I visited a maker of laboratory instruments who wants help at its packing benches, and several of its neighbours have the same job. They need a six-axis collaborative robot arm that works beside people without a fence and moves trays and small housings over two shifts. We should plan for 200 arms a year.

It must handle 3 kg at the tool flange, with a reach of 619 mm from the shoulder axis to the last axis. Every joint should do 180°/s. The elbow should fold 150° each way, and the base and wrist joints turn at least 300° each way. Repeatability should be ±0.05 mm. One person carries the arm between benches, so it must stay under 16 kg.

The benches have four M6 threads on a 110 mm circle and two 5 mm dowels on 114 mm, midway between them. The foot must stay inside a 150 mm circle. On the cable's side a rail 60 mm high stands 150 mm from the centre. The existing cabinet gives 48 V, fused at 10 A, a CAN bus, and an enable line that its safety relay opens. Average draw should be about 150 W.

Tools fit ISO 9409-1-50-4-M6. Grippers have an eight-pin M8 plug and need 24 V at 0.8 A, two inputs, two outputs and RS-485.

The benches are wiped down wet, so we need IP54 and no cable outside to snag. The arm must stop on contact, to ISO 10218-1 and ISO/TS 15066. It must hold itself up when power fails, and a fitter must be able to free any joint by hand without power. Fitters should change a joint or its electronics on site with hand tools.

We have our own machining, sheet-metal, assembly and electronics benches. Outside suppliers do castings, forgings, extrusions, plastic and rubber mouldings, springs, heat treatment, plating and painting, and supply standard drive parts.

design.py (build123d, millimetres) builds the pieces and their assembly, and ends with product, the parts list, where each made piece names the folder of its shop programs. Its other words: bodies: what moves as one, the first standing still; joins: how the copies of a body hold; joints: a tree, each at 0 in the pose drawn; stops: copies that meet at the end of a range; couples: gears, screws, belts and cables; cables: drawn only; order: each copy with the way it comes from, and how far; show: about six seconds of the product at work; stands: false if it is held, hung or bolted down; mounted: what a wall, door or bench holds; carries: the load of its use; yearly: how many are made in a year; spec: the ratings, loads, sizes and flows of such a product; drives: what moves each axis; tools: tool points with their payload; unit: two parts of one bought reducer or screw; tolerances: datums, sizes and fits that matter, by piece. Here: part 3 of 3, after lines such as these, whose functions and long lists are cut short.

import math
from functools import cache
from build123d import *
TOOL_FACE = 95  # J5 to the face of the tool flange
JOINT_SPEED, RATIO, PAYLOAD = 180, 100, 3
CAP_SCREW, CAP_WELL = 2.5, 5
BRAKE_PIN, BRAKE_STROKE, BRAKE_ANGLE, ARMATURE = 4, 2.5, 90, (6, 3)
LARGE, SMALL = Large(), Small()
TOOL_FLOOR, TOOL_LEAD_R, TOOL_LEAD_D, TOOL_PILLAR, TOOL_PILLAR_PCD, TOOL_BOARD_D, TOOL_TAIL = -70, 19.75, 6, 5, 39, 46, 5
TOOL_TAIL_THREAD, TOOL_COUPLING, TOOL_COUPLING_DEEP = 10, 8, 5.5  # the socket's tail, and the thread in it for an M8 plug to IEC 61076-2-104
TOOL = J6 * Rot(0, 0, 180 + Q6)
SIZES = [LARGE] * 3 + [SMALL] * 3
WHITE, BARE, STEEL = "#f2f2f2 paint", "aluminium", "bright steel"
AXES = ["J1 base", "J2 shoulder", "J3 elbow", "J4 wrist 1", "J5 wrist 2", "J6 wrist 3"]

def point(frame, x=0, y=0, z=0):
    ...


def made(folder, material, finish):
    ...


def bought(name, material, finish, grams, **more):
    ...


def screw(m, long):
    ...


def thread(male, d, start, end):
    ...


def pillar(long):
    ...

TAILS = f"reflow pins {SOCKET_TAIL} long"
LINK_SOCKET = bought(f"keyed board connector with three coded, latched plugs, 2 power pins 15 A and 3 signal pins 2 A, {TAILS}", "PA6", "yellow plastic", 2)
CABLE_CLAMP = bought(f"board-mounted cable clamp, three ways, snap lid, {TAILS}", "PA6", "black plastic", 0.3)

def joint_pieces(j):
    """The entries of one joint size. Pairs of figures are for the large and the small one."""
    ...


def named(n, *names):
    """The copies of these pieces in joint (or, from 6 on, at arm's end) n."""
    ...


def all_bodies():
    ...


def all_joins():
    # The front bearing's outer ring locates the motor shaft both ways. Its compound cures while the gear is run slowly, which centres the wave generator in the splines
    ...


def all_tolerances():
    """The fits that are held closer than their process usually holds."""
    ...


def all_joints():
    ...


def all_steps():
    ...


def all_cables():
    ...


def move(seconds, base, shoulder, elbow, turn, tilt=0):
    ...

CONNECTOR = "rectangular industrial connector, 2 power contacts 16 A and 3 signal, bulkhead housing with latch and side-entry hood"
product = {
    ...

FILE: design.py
    "pieces": {
        "Base": made("base", "aluminium 6061-T6", WHITE),
        "Base plate": made("base_plate", "aluminium 5052-H32", BARE),
        "Upper arm": made("upper_arm", "aluminium 6061-T6", WHITE),
        "Elbow": made("elbow", "aluminium A356", WHITE),
        "Forearm": made("forearm", "aluminium 6061-T6", WHITE),
        "Tool flange": made("tool_flange", "aluminium 6061-T6", "#dcdcdc anodised aluminium"),
        "Tool board": made("tool_board", "FR4", "green"),
        "Connector bulkhead": bought(CONNECTOR, "die-cast aluminium", "#8d8d93 paint", 55),
        "Connector latch": bought(CONNECTOR, "stainless steel", "stainless steel", 12),
        "Connector hood": bought(CONNECTOR, "die-cast aluminium", "#9a9aa1 paint", 70),
        "Tool socket": bought("circular connector M8 A, 8 pins, panel, short, sunk in an M10 x 0.75 tail, 30 V, 1.5 A", "brass, nickel plated", "nickel", 3, threads=[thread(True, TOOL_TAIL_THREAD, -1, -TOOL_TAIL)]),
        "Tool link socket": LINK_SOCKET,
        "Tool cable clamp": CABLE_CLAMP,
        "Tool lead socket": bought(f"keyed board connector with plug, 8 pins 1.5 A, {TAILS}", "PA6", "white plastic", 0.3),
        "Tool board pillar": pillar(TOOL_PILLAR),
        "Tool board screw": screw(CAP_SCREW, 5),
        "Base plate screw": screw(3, 8),
        "Connector screw": screw(3, 8),
        **joint_pieces(LARGE),
        **joint_pieces(SMALL),
    },
    "bodies": all_bodies(),
    "joins": all_joins(),
    "tolerances": all_tolerances(),
    "joints": all_joints(),
    "stops": [{"joint": f"brake {n + 1}", "at": end, "between": named(n, "brake pin", "solenoid")} for n in range(6) for end in (0, BRAKE_STROKE)],
    # J1 and J2 stand on their outputs and turn their housings, at 101 to 1 against the link below; the others turn their outputs. Each motor turns 100 to 1 in its housing
    "couples": [{"follows": f"motor {n + 1}", "drive": AXES[n], "ratio": RATIO if n < 2 else -RATIO, "between": named(n, "wave generator", "flexspline"), "unit": True} for n in range(6)],
    "drives": [{"joint": AXES[n], "by": named(n, "stator", "rotor"), "rated": j.rated, "peak": j.peak, "speed": JOINT_SPEED, "brake": True} for n, j in enumerate(SIZES)],
    "tools": [{"on": "Tool flange-1", "at": point(TOOL, z=-TOOL_FACE), "payload_kg": PAYLOAD}],
    # Rails. 48 V, 3 A in use, from the cabinet through the base connector, and on from board to board in the red and black cores (1 mm2).
    #   The cabinet fuses it with 10 A, and burns what the motors give back in a resistor that cuts in at 52 V and lies on the arm's side of the contactor. Each board has a suppressor diode.
    #   RUN, 48 V 0.3 A, from the cabinet's safety relay in the third core of the violet cable. It alone feeds each drive board's 12 V 0.6 A converter, through a damping resistor, for the gate drivers and the brake.
    #   5 V 0.15 A from each drive board's second converter, on the 48 V, for the output's read head; 3.3 V 0.1 A from that, for controller, Hall sensors and bus.
    #   3.3 V 0.1 A and a switched 24 V 1 A from the tool board's two converters.
    # Each motor: its board's three half bridges, by the three phase leads (large 7 A rated and 15 A peak, small 1.5 A and 5.5 A). The board reckons the winding's heat from its current.
    # Each brake: its board's low-side switch with a freewheel diode, by the two thin leads. The motor lifts the star off the pin before the coil draws it in.
    #   The joints are released one after the other: each coil takes 0.5 A for 0.1 s, and is then pulsed down to a third of that.
    # Both encoders lie under the board, with no cable: three linear Hall sensors give the rotor's angle, and an 18-bit nonius head the joint's, absolute to 0.015 mm a count at full reach.
    # Bus: CAN in the violet cable's twisted pair, from the cabinet through all boards. It ends on the tool board and doesn't leave the arm.
    # Tool socket: 24 V, 0 V, two inputs, two fused outputs and RS-485, from the tool board's own controller by the eight thin leads.
    # The stop button is in the cabinet. The drives brake for 0.3 s; then two relay contacts in series open RUN, and a contactor the 48 V.
    #   Without RUN no gate is driven and all six pins drop, whatever the controllers do and whatever the motors feed back. The controllers watch their 12 V, and keep counting until the 48 V has gone.
    # The harness is of torsion-rated robot cores, sleeved at the windows, and clamped on each board where it twists; sleeves aren't drawn, and the violet cable is drawn as one core
    "cables": all_cables(),
    "order": all_steps(),
    "show": [move(1.2, 200, -10, -90, -185), move(0.5, 200, -30, -95, -185), move(0.5, 200, -10, -90, -185), move(1.1, 130, -10, -70, 0, 75), move(1.1, 60, -20, -70, 185),
             move(0.5, 60, -40, -75, 185), move(0.5, 60, -20, -70, 185), {"move": dict.fromkeys(AXES, 0), "seconds": 1.2}],
    "carries": [{"on": ["Tool flange-1"], "newtons": 10 * PAYLOAD}],
    "stands": False,
    "mounted": ["Base-1"],
    "spec": {"grams": 14000, "volts": 48, "watts": 150, "ip": 54, "mates": [["Tool flange-1", "PCD 50"], ["Base-1", "PCD 110"]]},
}
